Stone workshops cut kitchen tops, sills and basins from whole slabs of marble, granite and ceramic. They need one machine that saws, mitres and mills a slab without moving it: a five-axis CNC bridge saw with a milling spindle, a table that tilts for loading, and a picture of the slab so that cuts can avoid flaws.

The buyer installs stone-working lines and fits each saw to one customer's hall. These halls have a concrete floor, seldom level, and no walls or foundations that could carry a machine. Customers' own fencing goes round it. Slabs arrive standing on edge from a crane. Everything near the cut is wet with abrasive slurry all day.

The maker is a small steel fabrication and machining shop. Its press brake folds up to 3 m, and its mill takes pieces up to 2 m.

| Need | Target or limit |
|---|---|
| Yearly volume | 60 |
| Slab, reached everywhere by both tools | 3,200 x 2,000 mm, up to 1,550 kg |
| Slab taken over standing | at least 75° from level, laid down within 60 s |
| Saw blades on site | 300 to 420 mm, bore 50 mm, rim at most 80 m/s (EN 13236) |
| Depth with a 350 mm blade | at least 60 mm upright, 30 mm at 45° |
| Tool power | 15 kW sawing, 5.5 kW milling with G1/2 shanks |
| Travel along and across the slab | 30 m/min |
| Straightness of a full-length cut | 0.5 mm |
| Picture of the slab | 1 mm per pixel or finer |
| Room, operator's panel folded to the front | 6,000 wide, 5,000 deep, 4,200 mm high |
| Mass | at most 4,000 kg |
| Supply | 380 V, three phases, 27.5 kW |

**Design reasoning**

**What the slab and the blade ask for**

The heaviest slab weighs 15.2 kN, and it has to stand up and lie down. The cut itself is gentle: 48 N m on a 350 mm blade is 48 / 0.175 = 270 N at the rim. So weight, acceleration and slurry size this machine, and cutting force does not.

Blade speed comes first. At 3,000 rpm a 420 blade runs at π × 0.42 × 50 = 66 m/s, under the 80 allowed, and 48 N m there gives 15 kW. A milling bit wants far more speed: a 22 mm bit makes only 3.5 m/s at 3,000 rpm and 28 m/s at 24,000. One spindle cannot serve both, so I fit two on one tilting cradle. Upright, the saw works. Tilted 90°, the mill points down, its bit 78 mm lower than the end of the saw's arbor. The mill's axis lies 285 above the saw's, because a 420 blade and the 125 mm spindle body need 210 + 62.5 = 273.

**A frame that needs no walls**

Rails on masonry would be cheap in steel, but these halls have no walls. Two bolted side frames would travel easily, yet somebody would have to align them on every site. I weld posts and side beams of 200 mm square tube and two cross beams into one frame. Four corner feet have levelling bolts and floor anchors, and two middle feet prop the base beam that carries the table's hinges and cylinders. The price is a frame about 3.0 by 5.1 m on the lorry.

The bridge is a 250 x 260 x 8 tube. With about 490 kg of carriage and head at the middle of a 4.8 m span, it sags F L³ / 48 E I = 0.6 mm. A 200 x 200 x 8 tube would sag 1.4 mm.

The swivel axis hangs 640 ahead of the beam's middle, so about 380 kg of slide and head makes a moment of at most 2.4 kN m. Two rails on top of the beam could stand at most 200 apart, and would take 12 kN each way. I put one rail on top and one underneath, 320 apart, which brings it to 7.5 kN. The carriage reaches under the bridge, below an apron that shields the lower rail.

**Long axes in slurry**

A 40 mm ball screw of lead 20 would need 1,500 rpm for 30 m/min. At 3.9 m long it whirls near 650 rpm, even clamped at both ends. Racks have no such limit. A 3,000 rpm servo, a 20:1 reducer and a 64 mm pinion give 150 × π × 0.064 = 30 m/min and about 2.8 kN. The bridge has one such drive at each end, electronically paired. Accelerating an estimated 1,110 kg at 2 m/s² takes 2.2 kN of their 5.6.

The upper rails lie in oil troughs. On the sides a divider keeps the oiled rail apart from the greased rack. Roll-up bands cover the oil, a fixed lip covers the rack, and bellows cover the X rails. Our mill cannot plane seats 3 to 4 m long, so rails and racks lie on 5 mm of steel-filled epoxy, cast under a levelled master bar after welding.

**The head, axis by axis**

- Z lifts about 380 kg, 3.7 kN. A 9.6 N m servo on a 10 mm lead screw gives 5.4 kN after losses. Its 15 N m brake holds 2π × 15 / 0.01 = 9.4 kN.
- C turns through 360° on a hollow 130:1 reducer with 330 N m. The upright blade's 270 N, 109 mm off the axis, asks for 30 N m. In a 45° mitre the rim cuts 191 mm off, which takes 52, and the rest is for acceleration. Leads and water pass down the bore, which limits the turn.
- A tilts 0 to 90°. The 68 kg saw motor sits 0.19 m off the axis, which is 127 N m against 310 rated. The brake holds 4 × 121 = 484 N m.

Upright, the head swings in a 447 mm radius, and whatever part of the carriage stands at the head's level keeps 455 away, so it can turn at any height.

**Standing the slab up**

With the table level, slab and table put about 16 kN m on the hinge line. Two 80 mm cylinders at 100 bar push 50 kN each on a 330 mm lever: 33 kN m together. Screw jacks could do it, but their threads would stand in the slurry. Past about 68° the slab's weight crosses the hinge and pulls the other way, so each cylinder has load-holding valves on both sides.

Something must carry the slab's lower edge. Two 40 mm square steel rests fold up from behind the stop bar. Each takes 7.6 kN, 121 mm above the bar's edge: 920 N m / 10,700 mm³ = 86 MPa. Even the whole slab on one rest makes 172, and S235 this thick yields at 225. Plungers lock them, and the table rises only with both rests sensed up, the bridge parked at the back, and the head raised and tilted. The slab lies on ten oak planks that the blade may cut into.

**How we make it**

At 60 a year, tooling for castings has little to earn its keep. The frame is sawn tube and laser-cut plate, welded. Carriage, slide, fork and cradle are welded in jigs, stress-relieved, then faced and bored, so welding does not spoil the reducers' seats. Covers are folded sheet. The apron, 4.4 m long, is beyond our brake and so is a tube. Blade flanges are turned stainless steel. We buy rails, racks, servos, reducers, spindles, cylinders, chains and cabinet gear.

**Leads, assembly and service**

Leads run from the cabinet behind the right rear post through the Y chain, a duct and the X chain, over an arm behind the Z cover and down the C bore. Blade and mill each have a water valve and flow switch. The arch carries a 20 MP camera and two lamps.

The Z switch's lead and an oil line pass through the carriage roof. In their 9 mm holes they hang 2.5 mm from a cut edge, so each wears a plastic sleeve there, which isn't drawn.

Switches on the gates of the customer's fence land on terminals in the box on the front right post, which the stop button's lead passes. They lie in series with the stop button in both channels of the stop relay, so tools, axes and table stay still unless every gate is shut. We deliver the terminals without bridges: nothing moves until the gates are wired. We order the relay with a monitored manual reset: after each stop it waits for a button on the pendant, so shutting a gate starts nothing. The fence must leave the swung-out pendant outside, so that nobody within can reach that button.

The welded frame comes first, then table and cylinders, cast beds and rails, saddles and bridge, carriage with its slide, head, cabinet, covers, arch and pendant. Each rack reducer lifts out upwards with its pinion and mount, whose slots set the mesh.

**Check against the brief**

- Slab reach: met. The saw's middle covers x from -1,680 to 1,730. Lengthwise cuts over the last 99 mm at the back, and milling over the last 40, need the head turned half round.
- Slab load: to be tested. Cylinders and rests carry it by the sums above, but the table frame and base beam still need a load test.
- Loading: met, 85°. Raising takes 6.4 l at 10 l/min, about 40 s. Laying down fills only the rod sides, 4.4 l, which the pump delivers in 26 s.
- Blades: met, 66 m/s at the largest, on a 50 mm seat.
- Depth: met. The motor's underside is 80 mm inside the rim, so I allow 75. At 45° the guard's lower front edge touches first. It lies 57 below the shaft and 64 ahead of the blade: (175 - 57 - 64) × 0.707 = 38 mm.
- Tool power: met, 15 and 5.5 kW, and the mill's spindle has a G1/2 thread.
- Travel speed: met, 30 m/min.
- Straightness: to be tested. Depth also varies by the bridge's 0.6 mm sag, which matters in milling, so the controller corrects Z along X by a table measured on each machine.
- Picture: to be tested. 3,200 mm over about 5,400 pixels is 0.6 mm.
- Room: met, about 5,230 wide, 4,220 deep and under 3,780 high. The pendant and cabinet door swing out beyond that.
- Mass: to be tested. The budget is 3,600 kg, and the first machine must be weighed.
- Supply: to be tested. Saw and six servos make 23 kW at their shafts, before losses. Those losses, the controls' draw and the drives' ratings at 380 V must be worked out before release.
- Volume: 60 a year suits these processes; not costed.

Weak spots remain. The tool probe's pad lies 16 mm below the planks. An upright 300 blade cannot reach it and must be tilted, and the milling bit reaches it with 1 mm to spare. An 8 mm plate must go under the probe before release, to give the bit 9 mm; the model doesn't have it yet. The saw has no fence of its own, so it must not run until the customer's is up. Whether its gates need locks as well as switches is still open: the stopping times and the fence's distance must show it before release, and no locks are drawn.

design.py (build123d, millimetres) builds the pieces and their assembly, and ends with product, the parts list, where each made piece names the folder of its shop programs. Part 1 of 6:

FILE: design.py
"""Five-axis CNC bridge saw for stone, with a milling spindle, a tilting table and a camera arch."""

import math

from build123d import *


# ---------------------------------------------------------------- sizes: frame
SIDE_X = 2350  # middle of each side frame
POST, POST_WALL = 200, 6
POST_YS = (100, 1550)
INNER_X, OUTER_X = SIDE_X - POST / 2, SIDE_X + POST / 2
BAY, BAY_Y = POST_YS[1] - POST_YS[0] - POST, sum(POST_YS) / 2
PLATE, SLAB, FLAT, LEAD_IN = 15, 24, 25, 0.8  # laser-cut plate, ground plate, flat bar
CLINCH = 6.4  # hole for an M5 press nut
EDGE_BREAK, MILLED_EDGE = 0.3, 0.2  # on pieces that a hand meets and that are too large to tumble
NOSE_PLUG = (-295, -30)
FOOT_BOLTS, ANCHOR, ANCHOR_ACCESS = [(-75, -138), (75, -138)], (0, -138), 48
MID_FOOT_X, MID_FOOT_BOLTS, MID_FOOT_HOLES = 1448, [(-74, -42), (74, -42)], [(-45, -22), (45, -22)]
LUG_Y, CORNER_GUSSET, CORNER_BACK = 28, (105, 392), 190
SIDE_LENGTH, SIDE_Y, SIDE_Z, CAP = 3020, 1130, 1320, 6
POST_TOP, HAUNCH_Z, HAUNCH_T = SIDE_Z - POST / 2, 965, 5
FRONT_HAUNCH, REAR_HAUNCH, HAUNCH_HALF = 285, 790, 89  # the cheeks stand on the tubes' flats
BASE_Z, BASE_H, SILL_Z = 110, 150, 170
BASE_WALL, SUPPORT_WALL = 8, 10  # these two tubes carry the table's hinges and cylinders
BASE_TOP, SILL_TOP = BASE_Z + BASE_H / 2, SILL_Z + BASE_H / 2
REAR_Y, REAR_Z, REAR_H = 1525, 285, 250
REAR_TOP = REAR_Z + REAR_H / 2
SUPPORT_LENGTH, SUPPORT_Y, SUPPORT_H, SUPPORT_MITRE = 2980, 55, 200, 14
GRATING_X, GRATING_Z, BEARER_XS = 1928, 160, (1630, 2225)
PROBE_X, PROBE_SCREWS = 1672, [(-30, 0), (30, 0)]
PACK_SCREWS = [(x, y) for x in (-40, 70) for y in (-215, 215)]
SENSOR_SPOTS, SPARE_SPOTS = [(28, 1030), (28, 1385)], [(28, z) for z in (1000, 1110, 1300)]
BOX_Y, BOX_Z, BOX_HALF, BOX_HIGH, BOX_WINDOW = 100, 1172, 62, 133, (-55, 83, 8, 68)
BOX_SCREWS = [(s * (BOX_HALF + 14), z) for s in (1, -1) for z in (-122, 32)]
LID_SCREWS = [(y, 100) for y in (-105, -35, 35, 105)]
MANIFOLD, COIL_ZS, GAUGE, PACK_MOTOR = (-200, -110, 115, 205), (238, 302, 366), (138, 322), (22, 268)  # from the middle of the sill's top
RELIEF, STACK_BOLTS = (MANIFOLD[0] + 25, MANIFOLD[3] - 22), [(129 + x, -155 + y) for x in (-15.5, 15.5) for y in (-20.25, 20.25)]  # ISO 4401-03 face
VALVE_YS, VALVE_Z, VALVE_H, VALVE_SCREWS = (1590, 1510), 700, 60, [(-32, 0), (32, 0)]  # blade water and mill water

# ---------------------------------------------------------------- sizes: table
TABLE_FRONT, TABLE_BACK, TABLE_HALF = -335, 1665, 1600
TABLE_Y, TABLE_DEPTH = (TABLE_FRONT + TABLE_BACK) / 2, TABLE_BACK - TABLE_FRONT
DECK_Z, DECK_H, RIM, STRINGER = 480, 100, 60, 70
DECK_LOW, DECK_TOP = DECK_Z - DECK_H / 2, DECK_Z + DECK_H / 2
PLANKS, PLANK_PITCH, PLANK_W, PLANK_T, BATTEN_T = 10, 324, 306, 55, 15
PLANK_SCREW, COUNTERSINK = (72, 485), 12.4  # from below, clear of the blade
HINGE_Y, HINGE_Z, HINGE_X, TILT = -115, 330, 1115, 85
TABLE_SWITCH = (HINGE_X, REAR_Y + 110, REAR_TOP)
PIN, PIN_PLAY, BOSS, BUSH, EYE = 30, 0.2, 50, 36, 68
LUG_X, PIN_GRIP = (STRINGER + PLATE) / 2, STRINGER + 2 * PLATE + 0.4
CLEVIS_T, BAR_LUG_T, BAR_SHIM = 8, 10, 3
CENTRE_HALF, BAR_CLEVIS_HALF = PLATE / 2 + 1 + CLEVIS_T, BAR_LUG_T / 2 + BAR_SHIM + CLEVIS_T
CENTRE_GRIP = 2 * CENTRE_HALF + 0.4
CENTRE_HEEL = 90  # the middle hinge's cheeks reach back along their stringer
CLIP_GROOVE, CLIP_T = 28.6, 1.5  # DIN 471 30 x 1.5
CYLINDER_X, CYLINDER_FOOT, CYLINDER_HEAD = 650, (300, 110), (1200, 380)
CYLINDER_LENGTH = math.dist(CYLINDER_FOOT, CYLINDER_HEAD)
BAR_Y, BAR_W, BAR_HALF, BAR_LUG_X, BAR_BOLT_Z, STOP_X, STOP_Z = -401, 50, 1252, 940, 392, 800, 318
STRIP_W, MIDDLE_STRIP_HALF, END_STRIP_X = 40, 435, 705
# Two rests fold up from behind the stop bar, past centre, and carry the slab on the tilted table
REST, REST_X, REST_ARM, REST_HEEL, REST_LEAN, REST_PIN, REST_HOLE = 40, 850, 300, 42, 15, 16, 16.5
PAD_W, PAD_SCREWS = 60, [(-15, 0), (15, 0)]
PAD_U = REST / 2 / math.cos(math.radians(REST_LEAN)) + (REST / 2 + FLAT) * math.tan(math.radians(REST_LEAN)) + PAD_W / 2
BAR_PADS = [(s * (REST_X + k * PAD_U), -k * (REST + FLAT) / 2) for s in (1, -1) for k in (1, -1)]
REST_PIVOTS, BAR_SCREWS = [(REST_X, 0), (-REST_X, 0)], [(x + u, z) for x, z in BAR_PADS for u, _ in PAD_SCREWS]
# A plunger locks each raised rest by its heel, and a switch sees its arm
LOCK_R, LOCK_PIN, LOCK_HOLE, LOCK_DEPTH, LOCK_STROKE = 30, 10, 10.5, 10, 12

# ---------------------------------------------------------------- sizes: linear axes
# A track has x along its travel, y across it and z = 0 on its floor
TRACK_W, FLOOR, WALL, Y_WALL, X_WALL = 220, 12, 6, 55, 30
RAIL_V, RACK_V, RACK_HOLE = 50, -78, -14
RAIL_W, RAIL_H, BLOCK_H, RAIL_PITCH = 28, 26, 42, 80  # ISO 12090 size 30 guide
RACK_H, RACK_BACK, RACK_PITCH, PACKER = 24, -22, 125, 15
BED, SHOULDER = 5, 3  # cast seat under each long rail and rack, and its reference edge
BLOCK_HOLES = [(x, y) for x in (-26, 26) for y in (-36, 36)]
MODULE, TEETH, BACKLASH, PLANETARY = 2, 32, 0.12, 20
PINION_R, PINION_FACE, PINION_H, PINION_HUB, PINION_BORE, PINION_SET = MODULE * TEETH / 2, 22, 52, 48, 25, 40
PINION_KEY = (8, 15.8)  # DIN 6885: width, and depth from the axis
PINION_V, DRIVE_Z = RACK_V + PINION_R, BED + BLOCK_H + PACKER + PLATE
REDUCER_SPIGOT, REDUCER_CIRCLE, REDUCER_H = 80, 100, 150
# Each reducer lifts out with its pinion and its mount, whose slots set the mesh
REDUCER_MOUNT, DRIVE_OPENING, MESH_TRAVEL, MESH_SCREWS = 10, 122, 4, [(u, v) for u in (-80, 80) for v in (-26, 26)]
LARGE = dict(flange=130, spigot=110, circle=145, hole=9, shaft=22, out=55, rotor=70, stack=100)
SMALL = dict(flange=80, spigot=70, circle=90, hole=6.6, shaft=19, out=35, rotor=42, stack=80)
SERVO_FLANGE, TRAVEL_SERVO, LIFT_SERVO, HEAD_SERVO = 12, 190, 215, 160
Y_RAIL, X_RAIL, Z_RAIL = 2900, 3940, 820
Y_RACK, X_RACK, X_RACK_AT = 2620, 3700, 73  # a switch runs off the X rack's end 5 past each end of the range
Y_END, X_END = SIDE_LENGTH / 2 - FLAT, 1975
# A striker meets its buffer 10 past each end of the range; the buffer takes 140 J in the next 33
BUFFER, BUFFER_V, BUFFER_Z, DRAIN = (40, 80), 40, 30, (40, 8)
Y_STRIKER, X_STRIKERS = 210, (205, -155)
Y_FLOOR = SIDE_Z + POST / 2 + FLOOR
# A divider parts each Y trough: the rail's oil bath lies under roll-up bands, and the greased rack under a fixed lip, beside which the pinion's hub runs
DIVIDER_V, LIP, LIP_T, LIP_HOLE = -5, (40, 70), 3, 18
LIP_V = -TRACK_W / 2 - LIP_T
BELT_V, BELT_T, BELT_HALF, BELT_SCREWS = 51, 0.25, 60, [(FLAT / 2, v) for v in (-82, -30, 30, 82)]
SPOOL, DEAD_BAND, CASSETTE = 30, 190, 45  # 2370 of travel and two dead turns wind up to 41.4 in the cassette's 45
Y_RANGE, X_RANGE, Z_RANGE = (-2170, 200), (-1612, 1798), (-157, 300)  # the smallest blade, 300, ends 2 into the planks

# ---------------------------------------------------------------- sizes: bridge (y from its middle)
BRIDGE_Y, BRIDGE_Z, BRIDGE_HALF, BRIDGE_W, BRIDGE_H = 2115, 1695, 2198, 250, 260
BRIDGE_LOW, X_FLOOR = BRIDGE_Z - BRIDGE_H / 2, BRIDGE_Z + BRIDGE_H / 2 + FLOOR
SADDLE_TOP, SADDLE_HALF, SADDLE_OUT, Y_BLOCK = Y_FLOOR + DRIVE_Z, 205, 122, 150
SHIM, LEDGE_Y, DOWEL, BRIDGE_DOWELS = 2, 111, 12, [(y, BRIDGE_Z + 60) for y in (-70, 70)]
CHEEK_U, CHEEK_TOP = BRIDGE_HALF + PLATE + SHIM - SIDE_X, 1945
CHEEK_SCREWS = [(s * y, z) for y, z in ((154, 1838), (230, 1548)) for s in (1, -1)]
BRIDGE_BOLTS = [(y, BRIDGE_Z + z) for y in (-102, 102) for z in (-95, 95)]
CHEEK_LEAD, CHEEK_HOLE, Y_SWITCH, X_SWITCHES, SWITCH_GAP = (178, 1620), 30, (-88, 120), [(-188, 88), (92, 88)], 2
CASSETTE_SCREWS, SPOOL_Y, SPOOL_Z = [(-15, 195), (15, 195)], SADDLE_HALF + CASSETTE / 2 + 2, CASSETTE / 2
COVER_LOW, COVER_HALF, COVER_LEAN, COVER_KNEE, COVER_T, COVER_SCREW_Y = SADDLE_TOP - PLATE, 261, 13, 1858, 1.5, 110
APRON_Z, APRON_SCREWS = 1553, [(x, 1587) for x in (-2100, -1300, -560, 560, 1300, 2100)]
# Each bellows opens to 3745 at most, and is 4700 or more when flat; its 0.3 cloth closes to 285 at least
BELLOWS_HALF, BELLOWS_TOP, FOLDS, PLEAT_DEPTH, BELLOWS_SCREWS = 135, 1924, 200, 22, [(-80, 1934), (60, 1934)]
LOWER_BELLOWS_HALF, LOWER_BELLOWS_Z, LOWER_FOLDS, LOWER_PLEAT_DEPTH = 46, 1501, 240, 18
CHEEK_EARS, KEEL_EARS = [(-57, 1521), (57, 1521)], [(-35, 1479), (35, 1479)]  # from the lower rail
CHAIN_Y, CHAIN_W, CHAIN_H, CHAIN_R, CHAIN_PITCH, CHAIN_T = 190, 84, 56, 135, 78, 1.5
X_CHAIN_START, X_CHAIN_BEND, X_CHAIN_Z, X_CHAIN_RISE = -50, -1105, 1805, 15.5
Y_CHAIN_X, Y_CHAIN_START, Y_CHAIN_BEND, Y_CHAIN_END, Y_CHAIN_Z = 2192, 1230, 1050, BRIDGE_Y + BRIDGE_W / 2, 1185
CHAIN_FOOT = [(25, -25), (25, 25)]
X_TOW, Y_TOW = [(-25, 2300), (25, 2300)], [(8, 1515), (32, 1515)]
TRAY_T, X_TRAY, Y_TRAY, TRAY_XS, TRAY_YS = 3, (-2150, 0), (-200, 1480), (-1950, -1300, -650), (POST_YS[0], 1470)
DUCT, DUCT_Z, DUCT_XS = (280, 2080), 1458, (500, 1850)

# ---------------------------------------------------------------- sizes: carriage and slide (x, y from the C axis)
# The head swings in a radius of 447, and nothing on the carriage below 1690 comes nearer than 455: it turns and tilts at any height
HEAD_X, HEAD_Y = -118, 1475
BEAM_V = BRIDGE_Y - HEAD_Y
CARRIAGE_Y, CARRIAGE_HALF, ROOF_HALF, CARRIAGE_LOW, CARRIAGE_TOP = 465, 140, 200, 1415, 2050
CARRIAGE_BACK, ROOF_TOP, KEEL_TOP = CARRIAGE_Y + SLAB, X_FLOOR + DRIVE_Z, BRIDGE_LOW - FLOOR - BED - BLOCK_H - PACKER
X_BLOCK, X_DRIVE, ROOF_SINK = 150, -80, 22.6  # the roof's screws lie flush under the reducer's mount
GUSSET_T, RIB_X, KEEL_BACK = 8, 145, BEAM_V + 130
KEEL_SCREWS = [(x, KEEL_TOP - SLAB / 2) for x in (-124, -35, 35, 124)]  # the inner two are reached through the slide, beside the Z switch's track
OILER, OILER_SIZE, OILER_SCREWS, OIL_DRIP = (0, 572), (112, 66, 106), [(-65, 0), (65, 0)], (85, BEAM_V - RAIL_V)
OIL_WAY, FEED_WAY, SWITCH_WAY = (48, 1934), (36, CARRIAGE_BACK + 14), (0, CARRIAGE_BACK + 14)  # through the carriage's plate and its roof
DISTRIBUTOR, DISTRIBUTOR_SIZE, DISTRIBUTOR_SCREWS, OIL_PORTS, BRACKET_T = (252, BEAM_V + 100), (80, 36, 24), [(-30, 8), (30, 8)], (-24, 0, 24), 6
Z_RAIL_X, Z_RAIL_Z, Z_BLOCK_ZS = 85, 1808, (1780, 1995)
WAY_GUARD_Z, WAY_GUARD_HALF, WAY_GUARD_SCREWS = 1870, 175, [(CARRIAGE_Y + SLAB / 2, z) for z in (-130, 0, 130)]
RAM_BACK, RAM_HALF, RAM_LOW, RAM_TOP = CARRIAGE_Y - BLOCK_H, 105, 1395, 2220
RAM_FRONT, FOOT_TOP, CROWN_TOP = RAM_BACK - SLAB, RAM_LOW + SLAB, RAM_TOP + PLATE
WEB_X, WEB_T, WEB_SPLAY, WEB_FOOT, WEB_TOP = 96, 8, 5.5, 510, 300  # the webs open forward, round the C reducer
SCREW_Y, LEAD, NUT_Z, THRUST_Z, COUPLING_Z = CARRIAGE_Y - 115, 10, 1865, 2072, 2135
NUT_SCREWS = [polar(32.5, side + step) for side in (90, 270) for step in (-45, 0, 45)]  # DIN 69051-5 flange, hole pattern 1
# The ends of the slide's window meet pads on the nut's shelf while screw and rails still reach 25 past nut and blocks
SCREW_END, WINDOW, Z_PAD, Z_PAD_Y = 1465, (1521, 2041), (25, 15), SCREW_Y + 61
# A switch loses the slide's plate 3 past each end of Z: at its lower end, and at a notch in its window
Z_OVERTRAVEL = 3
Z_SWITCH = (-58, RAM_LOW + Z_RANGE[1] + Z_OVERTRAVEL)
NOTCH_LOW = Z_SWITCH[1] - Z_RANGE[0] + Z_OVERTRAVEL
NUT_POST_SCREWS = [(x, z) for x in (-20, 20) for z in (1935, 1970)]
THRUST_PILOT, THRUST_CIRCLE, NUT_SEAT = 66, 80, 51
FLOAT = 1  # play of a seat that welding shifts: its piece is lined up by the shaft, then screwed tight
Z_COVER_HALF, Z_COVER_TOP, Z_COVER_LEAN, Z_COVER_CREST = 202, 2398, 2.7, 2475
Z_COVER_SCREWS = [(y, z) for y in (0, 70) for z in (RAM_LOW + SLAB / 2, RAM_TOP + PLATE / 2)]
Z_COVER_FRONT, NAME_PLATE, NAME_PLATE_UP, NAME_PLATE_SCREWS = -143, (234, 166), 135, [(x, v) for x in (-105, 105) for v in (-71, 71)]
ARM_X, ARM_W, ARM_YS, ARM_TOP, LOOM_X = 55, 100, (420, 875), 2340, 105
ARM_SCREWS = [(ARM_X + x, y) for x in (25, 75) for y in (445, 520)]
TIE_BOLTS = [(ARM_X + 20, y) for y in (560, 640)]

# ---------------------------------------------------------------- sizes: head (x, y from the C axis)
C_RATIO, C_SPIGOT, C_CASE_CIRCLE, C_OUT_CIRCLE, C_BORE, C_PILOT = 130, 196, 220, 130, 60, 90
C_FACE, C_MOTOR = 1398, (0, -80, 1535)
FORK_TOP, FORK_HALF, LEFT_ARM, RIGHT_ARM, ARM_R = 1372, 225, -100, 201, 115
FORK_LOW = FORK_TOP - SLAB
A_Y, A_Z, A_RATIO, A_SPIGOT, A_CASE_CIRCLE, A_OUT_CIRCLE, A_PILOT = 50, 1090, 121, 160, 180, 100, 50
A_MOTOR, A_LEAD, TRUNNION_PILOT, TRUNNION_CIRCLE = 250, (-13, 1310), 55, 80
BORE_LEADS = {"saw": (18, (-12, 8)), "mill": (12, (6, 17)), "A": (10, (0, A_LEAD[0])), "blade water": (14, (17, 0)), "mill water": (12, (-17, -12))}  # diameter, and place in the C bore
CRADLE_HALF, CRADLE_Z, TILT_SEAT, FACED = 115, 1010, 67.96, PLATE - 1  # its plates are faced after welding
SPINDLE_X, BLADE_Z, MILL_Z, MILL_D, GAS_HALF = 50, 905, 1190, 125, 20.96  # stone tools have a G1/2 shank
MOTOR_SCREWS = [(SPINDLE_X + x, y) for x in (-70, 70) for y in (10, 170)]
CLAMP_YS, CLAMP_SCREW, CLAMP_GAP, CLAMP_EAR = (-35, 130), 82, 1, 36
BLADE, BLADE_BORE, BLADE_Y, BLADE_T, FLANGE, FLANGE_T, FLANGE_KEY = 350, 50, -109, 2.4, 140, 17, (14, 28.8)
BLADE_RPM = 3000  # the saw motor's rated speed, and its inverter's limit for every saw blade, 300 to 420
FLANGE_HUB, THREAD_END, ARBOR_TIP = 50, 106, 137  # with these the 350 blade cuts a 45 degree mitre 38 deep
FLANGE_LIP, FLANGE_LIP_BORE = 7, 37  # the M36 nut bears on this lip, which stays clear of the arbor's shoulder
GUARD_BACK, GUARD_FRONT, GUARD_HALF, GUARD_LOW, GUARD_T = -85, -175, 292, 848, 3
GUARD_KNEE, GUARD_WAIST, GUARD_PEAK, NOZZLE_U = 1006, (149, 1087), 1329, 218
GUARD_SCREWS = [(u, BLADE_Z + w) for u in (-80, 80) for w in (-35, 70)]
GUARD_POSTS = [(u, z) for u in (-262, 262) for z in (872, 965)]
UPPER_TRIM_SCREWS, LOWER_TRIM_SCREWS = [(-66, -35), (66, -35), (0, 59)], [(-108, -42), (108, -42), (0, 58)]
FACE_SCREWS, GUARD_PAD = [(-65, 966), (65, 966), (110, 937), (196, 937)], (222, 292, 882, 955)
FLAP_SCREWS = [(-152, 862), (-108, 862)]
HOOD_LOW, HOOD_SCREW = 1233, (-88, FORK_LOW + SLAB / 2)
BOX_END, BOX_LOW, BOX_T, CASE_SCREW_ZS = 413, 988, 2, (1115, 1205)
SOLE_T = 25  # the guard's back stands clear under the sole at full tilt
SOLE_SCREWS, LASER, LASER_SCREWS = [(385, 55), (385, 135)], (305, 1288), [(0, -28), (0, 28)]

# ---------------------------------------------------------------- sizes: arch, pendant, cabinet
ARCH, ARCH_X, ARCH_Y, KNEE_Z, RAFTER_ANGLE, RIDGE_X, ARCH_LOW = 60, 2540, 1230, 2682, 44, 1490, 1290
RIDGE_Z = KNEE_Z + (ARCH_X - RIDGE_X) * math.tan(math.radians(RAFTER_ANGLE))
ARCH_FLANGE, ARCH_BOLTS = 8, [(u, v) for u in (-55, 55) for v in (-44, 44)]
FLANGE_SETBACK = ARCH_FLANGE / math.cos(math.radians(RAFTER_ANGLE / 2))
BRACE_Y, BRACE_ANGLE, BRACE_TAIL = 480, 56.5, 50
MOUNT_T, MOUNT_PAD, MOUNT_SCREWS = 10, 12, [(y, z) for y in (-82, 82) for z in (-40, 40)]
BOOM_W, BOOM_FRONT, BOOM_Z, BOOM_HOLES, LEAD_HOLE = 80, 760, RIDGE_Z - 16, (825, 1160), 20
BOOM_TOP, CAMERA_LEAD_Z = BOOM_Z + ARCH / 2, RIDGE_Z - 10
# The hood's y, and its height from the boom's top
HOOD_LINE, HOOD_THROAT, HOOD_T = [(482, -226), (489, -40), (528, 0), (780, 0)], [(795, -56, 4), (606, -86, 12), (584, -104, 12), (570, -222)], 2
HOOD_SLOT, HOOD_FIX = (670, 775), (772, -34)
CAMERA_Y, CAMERA_BACK, CAMERA_Z, CAMERA_SCREWS = 530, 615, BOOM_TOP - 158, [(0, -15), (0, 15)]
LAMP_X, LAMP, LAMP_SCREW, LAMP_LEAD = 722, 1200, 610, -560
# Wherever its two pivots stand, the pendant stays outside the head's swing
PIVOT, SWING, SWING_ANGLE, PENDANT_YAW, YAW_MIDDLE = (2621, -330), 790, -114.3, -31, 55
BRACKET_Z, SLEEVE_Z, SWING_Z, SWING_TOP, PIPE, SLEEVE = 1341, 1298, 1925, 1975, 60, 70
PIPE_HOLE, PIPE_GROMMET_X, BRACKET_LEAD = 25, 20.3, (-130, 1335)
PENDANT_TOP, PENDANT_HALF, PENDANT_REAR, PENDANT_LEAN, SHELF_Z, PENDANT_LOW, PENDANT_T = 1556, 170, 60, 19.5, 1112, 1060, 2
SHELF_FRONT, SHELF_LIP = -440, SHELF_Z - 24
DOG_UP, DOG_TIP, DOG_SWING, POST_DOG_UP = 36, 25.5, 60, 105  # a dog screw in a slot ends each swing
DOG_SLOT, SLEEVE_BORE, POST_SEAT, YOKE_T = 11.5, PIPE + 0.4, 50, 10
FRICTION_UP, FRICTION_ANGLE, PENDANT_RIM, POST_DOG_ANGLE = 54, -50, 55, SWING_ANGLE + 180 + DOG_SWING
COLLAR_Z = PENDANT_TOP - PENDANT_T - YOKE_T - 20
DOG_FLAT = round(DOG_TIP * math.cos(math.radians(DOG_SWING)) - 5 * math.sin(math.radians(DOG_SWING)), 1)
SCREEN, SCREEN_V, SCREEN_SCREWS = (151, 125), -156, [(x, v) for x in (-143, 143) for v in (-102, 102)]
BUTTONS, STOP_BUTTON, KNOBS = [(52 * k, -318) for k in range(-2, 3)], (138, -350), [(-64, -376), (64, -376)]
HANDLE, HANDLE_INSERTS = (-150, -18), [(-14, 0), (14, 0)]
HANDLE_SPOTS = [(HANDLE[0] + u, HANDLE[1]) for u, _ in HANDLE_INSERTS]
BACK_SCREWS = [(-130, 0), (130, 0)]
CABINET_AT, CABINET_D, CABINET_HALF, CABINET_H, CABINET_T = (2140, 2180, 100), 280, 450, 840, 2
PANEL_X, PANEL_T, FLOOR_T, PANEL_SCREWS = 18, 5, 5, [(y, z) for y in (-392, 392) for z in (50, 790)]
DOOR_H, DOOR_AXIS, DOOR_SWING, DOOR_ZS, LATCH_Y, EAVES = CABINET_H - 4, (267, -464), 90, (180, 660), 385, 25
STIFFENER_ZS = (36, CABINET_H - 36)
FLOOR_SCREWS = [(SIDE_X - CABINET_AT[0] + 20, y) for y in (-350, 0, 350)]
LOOM_ENTRY, WALL_ENTRY, ENTRY_SCREWS = (Y_CHAIN_X - CABINET_AT[0], 740), (220, 560), [(0, -38), (0, 38)]
ISOLATOR_AT, ISOLATOR_SCREWS = (135, 420), [(-109, 0), (109, 0)]
# Air comes in through the door under the inverters and leaves at the far top: 230 m3/h take 1 kW away at 14 K
FAN_AT, FILTER_AT, FAN_DEPTH, VENT, VENT_HOLE, VENT_SCREWS = (-270, 190), (135, 685), 107, 255, 224, [(0, -135), (0, 135)]
FLOOR_EARTH, DOOR_EARTH, POST_EARTH, BOSS_H = (190, 75), (-340, 420), (60, 560), PANEL_X - PANEL_T - CABINET_T
RISER_X, WIRING_Z = 152, 315  # leads rise behind the fan and run over it
# Gear on the cabinet's panel: width, height, depth, top, and the y of each copy
GEAR = {"Blade inverter": (190, 290, 190, 620, [-310]), "Mill inverter": (130, 240, 170, 620, [-130]),
        "Servo drive": (60, 180, 170, 620, [-10 + 75 * k for k in range(6)]), "Contactor": (70, 120, 120, 210, [340]),
        "Pump starter": (45, 120, 100, 210, [265]), "Stop relay": (25, 120, 110, 210, [205]),
        "Power supply": (65, 120, 115, 210, [135]), "Controller": (180, 120, 90, 210, [-240]),
        "Braking resistor": (45, 120, 70, 210, [-365]), "Mains filter": (55, 120, 115, 210, [-118]),
        "Branch breakers": (162, 90, 75, 400, [140]), "Small breakers": (108, 90, 75, 400, [290]), "Earth bar": (16, 120, 24, 210, [75])}
BOARD, BOARD_AT, BOARD_LIFT = (130, 80), (-20, 150), 7
BOARD_CHANNELS, BOARD_INLET, BOARD_PLUG_Y = [-40 + 25 * k for k in range(4)], 45, 25
BOARD_HOLES = [(x, y) for x in (-60, 0, 60) for y in (-35, 35)]


# ---------------------------------------------------------------- patterns and features
ADD, CUT, KEEP = Mode.ADD, Mode.SUBTRACT, Mode.INTERSECT


def tan(degrees):
    return math.tan(math.radians(degrees))


def polar(r, degrees, centre=(0, 0)):
    return centre[0] + r * math.cos(math.radians(degrees)), centre[1] + r * math.sin(math.radians(degrees))


def circle(d, count, start=45, centre=(0, 0)):
    return [polar(d / 2, start + 360 * k / count, centre) for k in range(count)]


def row(length, pitch, v=0):
    """Holes at a pitch, centred on a length."""
    count = int((length - 40) // pitch) + 1
    return [((k - (count - 1) / 2) * pitch, v) for k in range(count)]


def shifted(points, du, dv):
    return [(u + du, v + dv, *r) for u, v, *r in points]


def symmetric(half):
    """A whole outline from its right half."""
    return half + [(-u, *rest) for u, *rest in half[::-1] if u]


def oblong(u0, u1, v0, v1, r=0):
    return [(u0, v0, r), (u1, v0, r), (u1, v1, r), (u0, v1, r)]


def plane(axis, level):
    """Sketch plane across an axis: (y, z) across x, (x, z) across y, (x, y) across z."""
    return {"x": Plane.YZ.offset(level), "y": Plane.XZ.offset(-level), "z": Plane.XY.offset(level)}[axis]


def pull(sketch, axis, a, b, mode):
    extrude(sketch, amount=abs(b - a), dir=[math.copysign(axis == k, b - a) for k in "xyz"], mode=mode)


def prism(axis, a, b, outline, mode=ADD):
    """Extrudes an outline from a to b; a third number rounds that corner."""
    with BuildSketch(plane(axis, a)) as sketch:
        Polygon(*[p[:2] for p in outline], align=None)
        for u, v, r in (p for p in outline if len(p) > 2 and p[2]):
            fillet(sketch.vertices().sort_by_distance((u, v, 0))[0], r)
    pull(sketch.sketch, axis, a, b, mode)


def block(x0, x1, y0, y1, z0, z1, mode=ADD):
    with Locations(((x0 + x1) / 2, (y0 + y1) / 2, (z0 + z1) / 2)):
        Box(abs(x1 - x0), abs(y1 - y0), abs(z1 - z0), mode=mode)


def rounds(axis, a, b, d, centres=((0, 0),), mode=ADD):
    with BuildSketch(plane(axis, a)) as sketch:
        with Locations(*centres):
            Circle(d / 2)
    pull(sketch.sketch, axis, a, b, mode)


def holes(axis, a, b, d, centres=((0, 0),)):
    rounds(axis, a, b, d, centres, CUT)


def seat(axis, a, b, d, centre=(0, 0)):
    """A locating bore with a lead-in at b."""
    holes(axis, a, b, d, [centre])
    with Locations(*on(("+" if b > a else "-") + axis, b, [centre])):
        Cone(d / 2, d / 2 + LEAD_IN, LEAD_IN, align=(Align.CENTER, Align.CENTER, Align.MAX), mode=CUT)


def break_edges(sheet, size, feature=chamfer, window=math.inf):
    """A chamfer or fillet on both sides of a sheet's outline, and of each opening whose rim is longer than `window`."""
    faces = sheet.faces().sort_by(SortBy.AREA)
    rims = {face: set(face.edges()) for face in faces}
    skin = [face for face in faces if face.area > 0.9 * faces[-1].area]
    for face in skin:
        skin += [other for other in faces if other not in skin and any(other.normal_at(e @ 0.5).dot(face.normal_at(e @ 0.5)) > 0.999 for e in rims[face] & rims[other])]
    outline = [edge for face in skin for wire in [face.outer_wire(), *face.inner_wires().filter_by(lambda wire: wire.length > window)] for edge in wire.edges()]
    if size:
        feature([edge for edge in outline if outline.count(edge) == 1], size)


def hexagon(z0, z1, flats, mode=ADD):
    prism("z", z0, z1, circle(flats / math.cos(math.pi / 6), 6, 0), mode)


def turned(profile):
    """Revolves a profile of (diameter, z) about z."""
    with BuildSketch(Plane.XZ) as sketch:
        Polygon(*[(d / 2, z) for d, z in profile], align=None)
    revolve(sketch.sketch, Axis.Z)


def tube(axis, a, b, w, h, wall, sawn=True):
    """EN 10210 hollow section, centred on the axis."""
    with BuildSketch(plane(axis, a)) as sketch:
        RectangleRounded(w, h, 1.5 * wall)
        RectangleRounded(w - 2 * wall, h - 2 * wall, 0.5 * wall, mode=CUT)
    pull(sketch.sketch, axis, a, b, ADD)
    if sawn:
        break_ends(axis)


def break_ends(axis, feature=chamfer):
    """Both ends of a sawn length, deburred."""
    flats = faces().filter_by(GeomType.PLANE).sort_by(Axis((0, 0, 0), plane(axis, 0).z_dir))
    feature(flats[0].edges() + flats[-1].edges(), EDGE_BREAK)


def mitred(a, b, w, h, wall, start, end):
    """Hollow section along x whose ends lean by these angles, seen along y."""
    tube("x", a - h, b + h, w, h, wall, sawn=False)
    prism("y", -w, w, [(a - h * tan(start), -h), (b - h * tan(end), -h), (b + h * tan(end), h), (a + h * tan(start), h)], KEEP)
    break_ends("x", fillet)


def folded(axis, a, b, line, t):
    """Sheet on the left of a line, bent to an inside radius of t, or to the radius that a corner gives the line."""
    ways = [math.atan2(q[1] - p[1], q[0] - p[0]) for p, q in zip(line, line[1:])]
    near, far = [], []
    for p, before, after in zip(line, ways[:1] + ways, ways + ways[-1:]):
        bend = (after - before + math.pi) % math.tau - math.pi
        r = 0 if not bend else p[2] if len(p) > 2 else 2 * t if bend > 0 else t
        r = r if abs(bend) > 1e-6 else 0
        near.append((*p[:2], r))
        far.append((*polar(t / math.cos(bend / 2), math.degrees(before + bend / 2) + 90, p), r and r - math.copysign(t, bend)))
    prism(axis, a, b, near + far[::-1])


def block_holes(centres, along_u=True):
    return [(u + (p if along_u else q), v + (q if along_u else p)) for u, v in centres for p, q in BLOCK_HOLES]


Y_BLOCKS = [(RAIL_V, y) for y in (-Y_BLOCK, Y_BLOCK)]
X_BLOCKS = [(x, BEAM_V - RAIL_V) for x in (-X_BLOCK, X_BLOCK)]
Z_BLOCKS = [(x, z) for x in (-Z_RAIL_X, Z_RAIL_X) for z in Z_BLOCK_ZS]
PLANK_XS = [(k - (PLANKS - 1) / 2) * PLANK_PITCH for k in range(PLANKS)]
A_AXIS = (A_Y, A_Z)
REST_LOCKS, REST_SWITCHES = (symmetric([polar(r, 90 + REST_LEAN, (REST_X, 0))]) for r in (-LOCK_R, LOCK_R))
CRADLE_SCREWS, C_CASE_SCREWS = circle(A_OUT_CIRCLE, 6, 0, A_AXIS), circle(C_CASE_CIRCLE, 6, 0)
GUARD_LINE = symmetric([(GUARD_HALF + GUARD_T, GUARD_LOW), (GUARD_HALF + GUARD_T, GUARD_KNEE, 50), (*GUARD_WAIST, 80), (0, GUARD_PEAK, 73)])
SHOULDER_SLOPE = math.degrees(math.atan2(GUARD_WAIST[1] - GUARD_KNEE, GUARD_HALF + GUARD_T - GUARD_WAIST[0]))
NOZZLES = [Pos(s * NOZZLE_U, BLADE_Y - BLADE_T / 2, GUARD_KNEE + (GUARD_HALF + GUARD_T - NOZZLE_U) * tan(SHOULDER_SLOPE))
           * Rot(0, s * SHOULDER_SLOPE, 90 - 90 * s) for s in (1, -1)]
PENDANT_FACE = Pos(0, -55, PENDANT_TOP) * Rot(90 - PENDANT_LEAN, 0, 0)
Z_COVER_FRAME = Pos(0, 0, RAM_LOW) * Rot(-Z_COVER_LEAN, 0, 0)
PENDANT_BARS = [Pos(0, SHELF_FRONT + 110, PENDANT_LOW) * Rot(180, 0, 0), Pos(0, PENDANT_REAR, PENDANT_TOP) * Rot(-90 - PENDANT_LEAN, 0, 0) * Pos(0, 80, 0)]


# ---------------------------------------------------------------- frame
def make_foot_plate():
    with BuildPart() as p:
        prism("z", 0, PLATE, oblong(-114, 114, -175, 114, 6))
        holes("z", 0, PLATE, 20, FOOT_BOLTS)
        holes("z", 0, PLATE, 22, [ANCHOR])  # for the site's M20 floor anchor
        holes("z", 0, PLATE, 30)  # drains the post
    return p.part


def make_middle_foot():
    with BuildPart() as p:
        prism("z", -PLATE, 0, oblong(-90, 90, -62, 110, 6))
        holes("z", -PLATE, 0, 12, MID_FOOT_BOLTS)
        holes("z", -PLATE, 0, 17.5, MID_FOOT_HOLES)
    return p.part


def make_foot_boss():
    """The jack bolts lift the beam while this is shimmed, and are then run back and locked"""
    with BuildPart() as p:
        rounds("z", BASE_H / 2 - BASE_Z, -PLATE, 60)
    return p.part


def make_post():
    with BuildPart() as p:
        tube("z", PLATE, POST_TOP, POST, POST, POST_WALL)
    return p.part


def make_front_right_post():
    with BuildPart() as p:
        add(make_post())
        holes("x", 0, POST, 6, shifted(BOX_SCREWS, 0, BOX_Z))
    return p.part


def make_rear_right_post():
    with BuildPart() as p:
        add(make_post())
        holes("x", 0, -POST, 6, [spot for y in VALVE_YS for spot in shifted(VALVE_SCREWS, y - POST_YS[1], VALVE_Z)])
        holes("y", 0, POST, 6, [POST_EARTH])
    return p.part


def side_beam(side):
    with BuildPart() as p:
        tube("y", CAP - SIDE_LENGTH / 2, SIDE_LENGTH / 2 - CAP, POST, POST, POST_WALL)
        holes("x", 0, -side * POST, 16, shifted([NOSE_PLUG], -SIDE_Y, 0))  # vents the beam in welding; its plug carries nothing
    return p.part


def make_right_side_beam():
    return side_beam(1)


def make_left_side_beam():
    return side_beam(-1)


def make_beam_cap():
    with BuildPart() as p:
        prism("y", -CAP / 2, CAP / 2, oblong(-POST / 2, POST / 2, -POST / 2, POST / 2, 9))
    return p.part


def haunch_cheek(reach, edge):
    with BuildPart() as p:
        prism("x", -HAUNCH_T / 2, HAUNCH_T / 2, [(0, HAUNCH_Z - POST_TOP), (reach, 0), (0, 0)])
        break_edges(p.part, edge)
    return p.part


def haunch_soffit(reach):
    rise = POST_TOP - HAUNCH_Z
    with BuildPart() as p:
        block(-HAUNCH_HALF, HAUNCH_HALF, HAUNCH_T * rise / reach, math.hypot(reach, rise) - HAUNCH_T * reach / rise, 0, HAUNCH_T)
    return p.part


def make_front_haunch(edge=EDGE_BREAK):
    return haunch_cheek(FRONT_HAUNCH, edge)


def make_rear_haunch(edge=EDGE_BREAK):
    return haunch_cheek(REAR_HAUNCH, edge)


def make_front_soffit():
    return haunch_soffit(FRONT_HAUNCH)


def make_rear_soffit():
    return haunch_soffit(REAR_HAUNCH)


def make_left_sill():
    with BuildPart() as p:
        tube("y", -BAY / 2, BAY / 2, POST, BASE_H, 8)
    return p.part


def make_right_sill():
    with BuildPart() as p:
        add(make_left_sill())
        holes("z", 0, BASE_H, 8, PACK_SCREWS)
    return p.part


def make_side_panel():
    face, niche = -75, 70  # the niche lets the head turn at the end of its travel
    with BuildPart() as p:
        folded("y", -BAY / 2, BAY / 2, [(face, POST_TOP), (face, 1152), (niche, 1045), (niche, 718), (face, 622), (face, SILL_TOP)], 2.5)
    return p.part


def make_corner_gusset(edge=EDGE_BREAK):
    (reach, high), half = CORNER_GUSSET, (CORNER_BACK - LUG_Y - PLATE / 2) / 2
    with BuildPart() as p:
        folded("y", -half, half, [(-reach, 0), (0, high)], HAUNCH_T)
        break_edges(p.part, edge)
    return p.part


def make_gusset_cheek():
    reach, high = CORNER_GUSSET
    with BuildPart() as p:
        prism("y", -HAUNCH_T / 2, HAUNCH_T / 2, [(0, 0), (0, high), (-reach, 0)])
    return p.part


def lifting_lug(height, foot, edge):
    with BuildPart() as p:
        prism("y", -PLATE / 2, PLATE / 2, [(0, 0), (0, height), (-100, height - 80, 20), (-foot, 0)])
        holes("y", -PLATE, PLATE, 52, [(-56, height - 105)])
        break_edges(p.part, edge, window=100)
    return p.part


def make_front_lifting_lug(edge=EDGE_BREAK):
    return lifting_lug(395, 122, edge)


def make_rear_lifting_lug(edge=EDGE_BREAK):
    return lifting_lug(230, 110, edge)


def make_base_beam():
    with BuildPart() as p:
        tube("x", -INNER_X, INNER_X, POST, BASE_H, BASE_WALL)
    return p.part


def make_rear_beam():
    with BuildPart() as p:
        tube("x", -INNER_X, INNER_X, 150, REAR_H, 6)
        holes("z", 0, REAR_H, 6, shifted(PROBE_SCREWS, PROBE_X, 0))
    return p.part


def make_table_support():
    with BuildPart() as p:
        mitred(-SUPPORT_LENGTH / 2, SUPPORT_LENGTH / 2, 100, SUPPORT_H, SUPPORT_WALL, SUPPORT_MITRE, -SUPPORT_MITRE)
    return p.part


def make_support_cap():
    with BuildPart() as p:
        prism("x", 0, 4, oblong(-48, 48, -101, 101, 7))
    return p.part


def make_table_pad():
    with BuildPart() as p:
        block(-50, 50, -55, 55, 0, DECK_LOW - REAR_TOP)
    return p.part


def make_grating_bearer():
    with BuildPart() as p:
        tube("y", POST, REAR_Y + 40, 40, 40, 3)
    return p.part


def eye_lug(outline, r, bore=PIN, thick=PLATE):
    """A lug with its eye on the origin."""
    with BuildPart() as p:
        prism("x", -thick / 2, thick / 2, outline)
        rounds("x", -thick / 2, thick / 2, 2 * r)
        holes("x", -thick, thick, bore)
    return p.part


def make_hinge_lug():
    reach = SUPPORT_Y - 50 - HINGE_Y
    return eye_lug([polar(50, 85), polar(50, 225), (35, -92), (reach, -110), (reach, 42)], 50.5)


def make_centre_lug():
    reach = SUPPORT_Y - 50 - HINGE_Y
    return eye_lug([(0, 27), (0, -27), (reach, -5), (reach, 42)], 28)


def make_centre_cheek():
    return eye_lug([(-27, 0), (27, 0), (CENTRE_HEEL, DECK_LOW - HINGE_Z), (-50, DECK_LOW - HINGE_Z)], 28, thick=CLEVIS_T)


def make_cylinder_foot_lug():
    reach = POST - CYLINDER_FOOT[0]
    return eye_lug([(0, 42), (reach, 55), (reach, -55), (0, -42)], 42.5)


def make_cylinder_head_lug():
    return eye_lug([(-38, 0), (38, 0), (90, 125), (-90, 125)], 38.5)


def make_table_lug():
    return eye_lug([(-40, 0), (40, 0), (75, DECK_LOW - HINGE_Z), (-75, DECK_LOW - HINGE_Z)], 40.5, BOSS + 0.4)


def make_hinge_boss():
    half = EYE / 2
    with BuildPart() as p:
        turned([(BUSH + 2, -half), (BOSS, -half), (BOSS, half), (BUSH + 2, half), (BUSH, half - 1), (BUSH, 1 - half)])
    return p.part


def make_hinge_bush():
    half, outside = EYE / 2, BUSH + 0.07
    with BuildPart() as p:
        turned([(PIN + 1, -half), (outside - 1, -half), (outside, 1 - half), (outside, half), (PIN + 1, half), (PIN, half - 0.5), (PIN, 0.5 - half)])
    return p.part


def headed_pin(grip):
    d, land = PIN - PIN_PLAY, grip + CLIP_T + 0.1
    with BuildPart() as p:
        turned([(0, -6), (38, -6), (40, -5), (40, 0), (d, 0), (d, grip), (CLIP_GROOVE, grip), (CLIP_GROOVE, land), (d, land), (d, grip + 5), (d - 2, grip + 7), (0, grip + 7)])
    return p.part


def make_hinge_pin():
    return headed_pin(PIN_GRIP)


def make_centre_pin():
    return headed_pin(CENTRE_GRIP)


def make_sensor_strip(edge=EDGE_BREAK):
    with BuildPart() as p:
        prism("y", -4, 4, [(0, 985), (52, 985, 5), (52, 1485, 5), (15, 1485), (15, 1408), (0, 1408)])
        holes("y", -4, 4, 12, SENSOR_SPOTS)
        holes("y", -4, 4, 8, SPARE_SPOTS)
        break_edges(p.part, edge)
    return p.part


def make_switch_tab():
    with BuildPart() as p:
        prism("z", 0, 8, [(-25, -55), (25, -55), (25, 22, 8), (-25, 22, 8)])
        holes("z", 0, 8, 12)
    return p.part


def make_probe_guard(edge=EDGE_BREAK):
    with BuildPart() as p:
        folded("x", -43, 43, [(-62, 100), (-62, 0), (62, 0), (62, 180)], 2)
        holes("z", 0, 2, 6.6, PROBE_SCREWS)
        break_edges(p.part, edge)
    return p.part


# ---------------------------------------------------------------- tracks
def track_floor(half, rail, rack, rack_at=0):
    """Its beam is stress-relieved and straightened to 3 after welding; the cast beds take up the rest."""
    with BuildPart() as p:
        block(-half, half, -TRACK_W / 2, TRACK_W / 2, -FLOOR, 0)
        break_ends("x")
        holes("z", -FLOOR, 0, 8, row(rail, RAIL_PITCH, RAIL_V))
        holes("z", -FLOOR, 0, 6, shifted(row(rack, RACK_PITCH), rack_at, RACK_V + RACK_HOLE))
    return p.part


def track_wall(half, height):
    with BuildPart() as p:
        block(-half, half, -WALL / 2, WALL / 2, 0, height)
        break_ends("x")
    return p.part


def track_end(drains, top_holes=()):
    with BuildPart() as p:
        block(0, FLAT, WALL - TRACK_W / 2, TRACK_W / 2 - WALL, 0, Y_WALL)
        holes("x", 0, 18, 8, [(-BUFFER_V, BUFFER_Z), (BUFFER_V, BUFFER_Z)])
        holes("x", 0, FLAT, 8, drains)
        if top_holes:
            holes("z", Y_WALL, Y_WALL - 15, 6, top_holes)
    return p.part


def make_y_trough_floor():
    return track_floor(Y_END + FLAT, Y_RAIL, Y_RACK)


def make_x_trough_floor():
    return track_floor(X_END + FLAT, X_RAIL, X_RACK, X_RACK_AT)


def make_y_trough_wall():
    return track_wall(Y_END + FLAT, Y_WALL)


def make_y_trough_divider():
    return track_wall(Y_END, Y_WALL)

def make_rack_lip():
    """An angle that hooks over the trough's inner wall. The saddle's switch meets one of its large holes 5 past each end of the range"""
    top, skirt = LIP
    trip = (Y_RANGE[1] - Y_RANGE[0]) / 2 + Y_SWITCH[1] + 5 + LIP_HOLE / 2
    with BuildPart() as p:
        prism("x", -Y_END - FLAT, Y_END + FLAT, [(0, 0), (skirt, 0), (skirt, LIP_T), (LIP_T, LIP_T), (LIP_T, top), (0, top)])
        break_ends("x")
        holes("y", 0, LIP_T, 7, symmetric(shifted(BELT_SCREWS[:1], Y_END, -LIP_V)))
        holes("y", 0, LIP_T, LIP_HOLE, symmetric([(trip, Y_SWITCH[0] - LIP_V)]))
    return p.part


def make_x_trough_wall():
    return track_wall(X_END + FLAT, X_WALL)


def make_y_trough_end():
    return track_end(symmetric([DRAIN]), BELT_SCREWS)  # the drain on the rack's side stays open


def make_x_trough_end():
    return track_end([DRAIN])


def make_belt_clamp():
    with BuildPart() as p:
        prism("z", 0, 4, oblong(0, FLAT, -104, 104, 2))
        holes("z", 0, 4, 6.6, BELT_SCREWS)
    return p.part


def make_packer():
    """Faced to the gap that is measured over its block."""
    with BuildPart() as p:
        block(-49, 49, -48, 48, 0, PACKER)
        holes("z", 0, PACKER, 11, BLOCK_HOLES)
    return p.part


def make_buffer_striker():
    with BuildPart() as p:
        block(-FLAT, 0, -25, 25, 8, DRIVE_Z - PLATE)
    return p.part


def make_reducer_mount():
    with BuildPart() as p:
        prism("z", -REDUCER_MOUNT, 0, symmetric([(45, -66, 10), (95, -43, 8), (95, 43, 8), (45, 66, 10)]))
        seat("z", -REDUCER_MOUNT, 0, REDUCER_SPIGOT)
        holes("z", -REDUCER_MOUNT, 0, 11, circle(REDUCER_CIRCLE, 4))
        with BuildSketch():
            with Locations(*MESH_SCREWS):
                SlotCenterToCenter(MESH_TRAVEL, 11, rotation=90)
        extrude(amount=-REDUCER_MOUNT, mode=CUT)
    return p.part


def make_pinion():
    base, root, tip = PINION_R * math.cos(math.radians(20)), PINION_R - 1.25 * MODULE, PINION_R + MODULE

    def involute(r):
        angle = math.acos(min(1, base / r))
        return math.tan(angle) - angle

    def flank(r, middle, side):
        return polar(r, middle + side * math.degrees((math.pi * MODULE / 2 - BACKLASH) / (2 * PINION_R) + involute(PINION_R) - involute(r)))

    with BuildPart() as p:
        with BuildSketch():
            with BuildLine():
                for middle in (360 * k / TEETH for k in range(TEETH)):
                    for side in (-1, 1):
                        Line(flank(root, middle, side), flank(base, middle, side))
                        ThreePointArc(*(flank(r, middle, side) for r in (base, PINION_R, tip)))
                    ThreePointArc(flank(tip, middle, -1), polar(tip, middle), flank(tip, middle, 1))
                    Line(flank(root, middle, 1), flank(root, middle + 360 / TEETH, -1))
            make_face()
        extrude(amount=PINION_FACE)
        rounds("z", PINION_FACE, PINION_H, PINION_HUB)
        holes("z", 0, PINION_H, PINION_BORE)
        block(0, PINION_KEY[1], -PINION_KEY[0] / 2, PINION_KEY[0] / 2, 0, PINION_H, CUT)
        holes("x", 0, 30, 6, [(0, PINION_SET)])
    return p.part


# ---------------------------------------------------------------- table
def make_table_side():
    with BuildPart() as p:
        tube("y", 3 - TABLE_DEPTH / 2, TABLE_DEPTH / 2 - 3, RIM, DECK_H, 4)
    return p.part


def make_table_cap():
    with BuildPart() as p:
        prism("y", -1.5, 1.5, oblong(-RIM / 2, RIM / 2, -DECK_H / 2, DECK_H / 2, 6))
    return p.part


def make_table_cross():
    with BuildPart() as p:
        tube("x", RIM - TABLE_HALF, TABLE_HALF - RIM, RIM, DECK_H, 5)
    return p.part


def make_front_cross():
    with BuildPart() as p:
        add(make_table_cross())
        holes("y", 0, -RIM, REST_HOLE, REST_PIVOTS)
        holes("y", 0, -RIM, 14, BAR_SCREWS)
        holes("y", 0, RIM, 22, BAR_SCREWS)  # the screws go in here
        for spots, front, thread in ((REST_LOCKS, LOCK_HOLE, 16), (REST_SWITCHES, 12.5, 12)):
            holes("y", 0, -RIM, front, spots)
            holes("y", 0, RIM, thread, spots)
    return p.part


def make_table_stringer():
    with BuildPart() as p:
        tube("y", RIM - TABLE_DEPTH / 2, TABLE_DEPTH / 2 - RIM, STRINGER, DECK_H, 5)
    return p.part


def make_edge_batten():
    with BuildPart() as p:
        block(5 - TABLE_HALF, TABLE_HALF - 5, -20, 20, 0, BATTEN_T)
        break_ends("x")
    return p.part


def make_batten():
    with BuildPart() as p:
        add(make_edge_batten())
        with Locations(*[Pos(x + PLANK_SCREW[0], 0) * Rot(180, 0, 0) for x in PLANK_XS]):
            CounterSinkHole(3.3, COUNTERSINK / 2, counter_sink_angle=90)
    return p.part


def make_plank():
    with BuildPart() as p:
        block(-PLANK_W / 2, PLANK_W / 2, -TABLE_DEPTH / 2, TABLE_DEPTH / 2, 0, PLANK_T)
        holes("z", 0, 38, 4.2, [(s * PLANK_SCREW[0], s * PLANK_SCREW[1]) for s in (1, -1)])
    return p.part


def make_stop_bar():
    with BuildPart() as p:
        tube("x", -BAR_HALF, BAR_HALF, BAR_W, DECK_H, 4)
        holes("y", 0, BAR_W, REST_HOLE, REST_PIVOTS)
        holes("z", -DECK_H, DECK_H, 16.5, [(-STOP_X, 0), (STOP_X, 0)])
    return p.part


def make_stop_bar_cap():
    with BuildPart() as p:
        prism("x", 0, 3, oblong(-25, 25, -DECK_H / 2, DECK_H / 2, 6))
    return p.part


def make_middle_strip():
    with BuildPart() as p:
        block(-MIDDLE_STRIP_HALF, MIDDLE_STRIP_HALF, -STRIP_W / 2, STRIP_W / 2, 0, BATTEN_T)
        break_ends("x")
    return p.part


def make_end_strip():
    with BuildPart() as p:
        block(END_STRIP_X, BAR_HALF, -STRIP_W / 2, STRIP_W / 2, 0, BATTEN_T)
        break_ends("x")
        holes("z", 0, BATTEN_T, 18, [(STOP_X, 0)])
    return p.part


def make_stop_nut():
    with BuildPart() as p:
        prism("z", -PLATE, 0, oblong(-26, 26, -17, 17, 3))
        holes("z", -PLATE, 0, 16)
    return p.part


def make_stop_bar_pad():
    with BuildPart() as p:
        block(-PAD_W / 2, PAD_W / 2, BAR_Y + BAR_W / 2 - TABLE_FRONT, 0, -FLAT / 2, FLAT / 2)
        holes("y", 0, -24, 12, PAD_SCREWS)
    return p.part


def make_slab_rest():
    with BuildPart() as p:
        block(-REST_HEEL, REST_ARM, -REST / 2, REST / 2, -REST / 2, REST / 2)
        break_ends("x")
        holes("y", -REST, REST, REST_HOLE)
        holes("y", -REST, REST, LOCK_HOLE, [(-LOCK_R, 0)])
    return p.part


def make_rest_pin():
    with BuildPart() as p:
        rounds("y", BAR_Y - BAR_W / 2 + 4.3, TABLE_FRONT + RIM - 5.3, REST_PIN)  # shut in between the two tubes' far walls
    return p.part


def make_stop_bar_lug():
    with BuildPart() as p:
        prism("x", -BAR_LUG_T / 2, BAR_LUG_T / 2, [(-18, DECK_LOW - BAR_BOLT_Z), (-18, -20, 12), (18, -20, 12), (18, DECK_LOW - BAR_BOLT_Z)])
        holes("x", -BAR_LUG_T, BAR_LUG_T, 13.5)
    return p.part


def make_stop_bar_bracket():
    top, reach = DECK_LOW - BAR_BOLT_Z, TABLE_FRONT - BAR_Y
    with BuildPart() as p:
        prism("x", -CLEVIS_T / 2, CLEVIS_T / 2, [(-18, 20, 8), (-18, -18, 8), (55, -70, 15), (reach + 52, 0), (reach + 52, top), (reach + 8, top), (reach - 6, 20)])
        holes("x", -CLEVIS_T, CLEVIS_T, 13.5)
    return p.part


# ---------------------------------------------------------------- bridge
def make_saddle_plate(edge=EDGE_BREAK):
    with BuildPart() as p:
        block(CHEEK_U, SADDLE_OUT, -SADDLE_HALF, SADDLE_HALF, -PLATE, 0)
        holes("z", -PLATE, 0, DRIVE_OPENING, [(PINION_V, 0)])
        holes("z", -PLATE, 0, 10, [(PINION_V + v, u) for u, v in MESH_SCREWS])
        holes("z", -PLATE, 0, 11, block_holes(Y_BLOCKS, False))
        holes("z", -PLATE, 0, 6, [(BELT_V + u, s * y) for u, y in CASSETTE_SCREWS for s in (1, -1)])
        holes("z", -PLATE, 0, 12, [Y_SWITCH])
        holes("x", SADDLE_OUT, SADDLE_OUT - 13, 5, [(s * COVER_SCREW_Y, -PLATE / 2) for s in (1, -1)])
        break_edges(p.part, edge)
    return p.part


def cover_half(z):
    return COVER_HALF - (z - COVER_LOW) * tan(COVER_LEAN)


def make_saddle_cheek(edge=EDGE_BREAK):
    with BuildPart() as p:
        prism("x", -PLATE / 2, PLATE / 2, symmetric([(cover_half(z) - 1, z) for z in (SADDLE_TOP, CHEEK_TOP)]))
        holes("x", -PLATE, PLATE, 17.5, BRIDGE_BOLTS)
        holes("x", -PLATE, PLATE, CHEEK_HOLE, [CHEEK_LEAD])
        holes("x", -PLATE, PLATE, DOWEL, BRIDGE_DOWELS)
        holes("x", -PLATE, PLATE, 5, BELLOWS_SCREWS + CHEEK_SCREWS + shifted(CHEEK_EARS, -RAIL_V, 0))
        holes("z", CHEEK_TOP, CHEEK_TOP - 13, 5, [(0, s * COVER_SCREW_Y) for s in (1, -1)])
        break_edges(p.part, edge)
    return p.part


def make_bridge_ledge():
    with BuildPart() as p:
        block(-PLATE, 0, -FLAT / 2, FLAT / 2, -FLAT, 0)  # the bridge is set down on these
    return p.part


def make_bridge_shim():
    """The middle thickness of those that take up the beam's length."""
    with BuildPart() as p:
        prism("x", 0, SHIM, oblong(-BRIDGE_W / 2, BRIDGE_W / 2, -BRIDGE_H / 2, BRIDGE_H / 2, 3))
        holes("x", 0, SHIM, 17.5, shifted(BRIDGE_BOLTS + BRIDGE_DOWELS, 0, -BRIDGE_Z))
    return p.part


def make_saddle_gusset():
    with BuildPart() as p:
        prism("y", -5, 5, [(10, 0), (215, 0), (215, 15), (15, 230), (0, 230), (0, 10)])
    return p.part
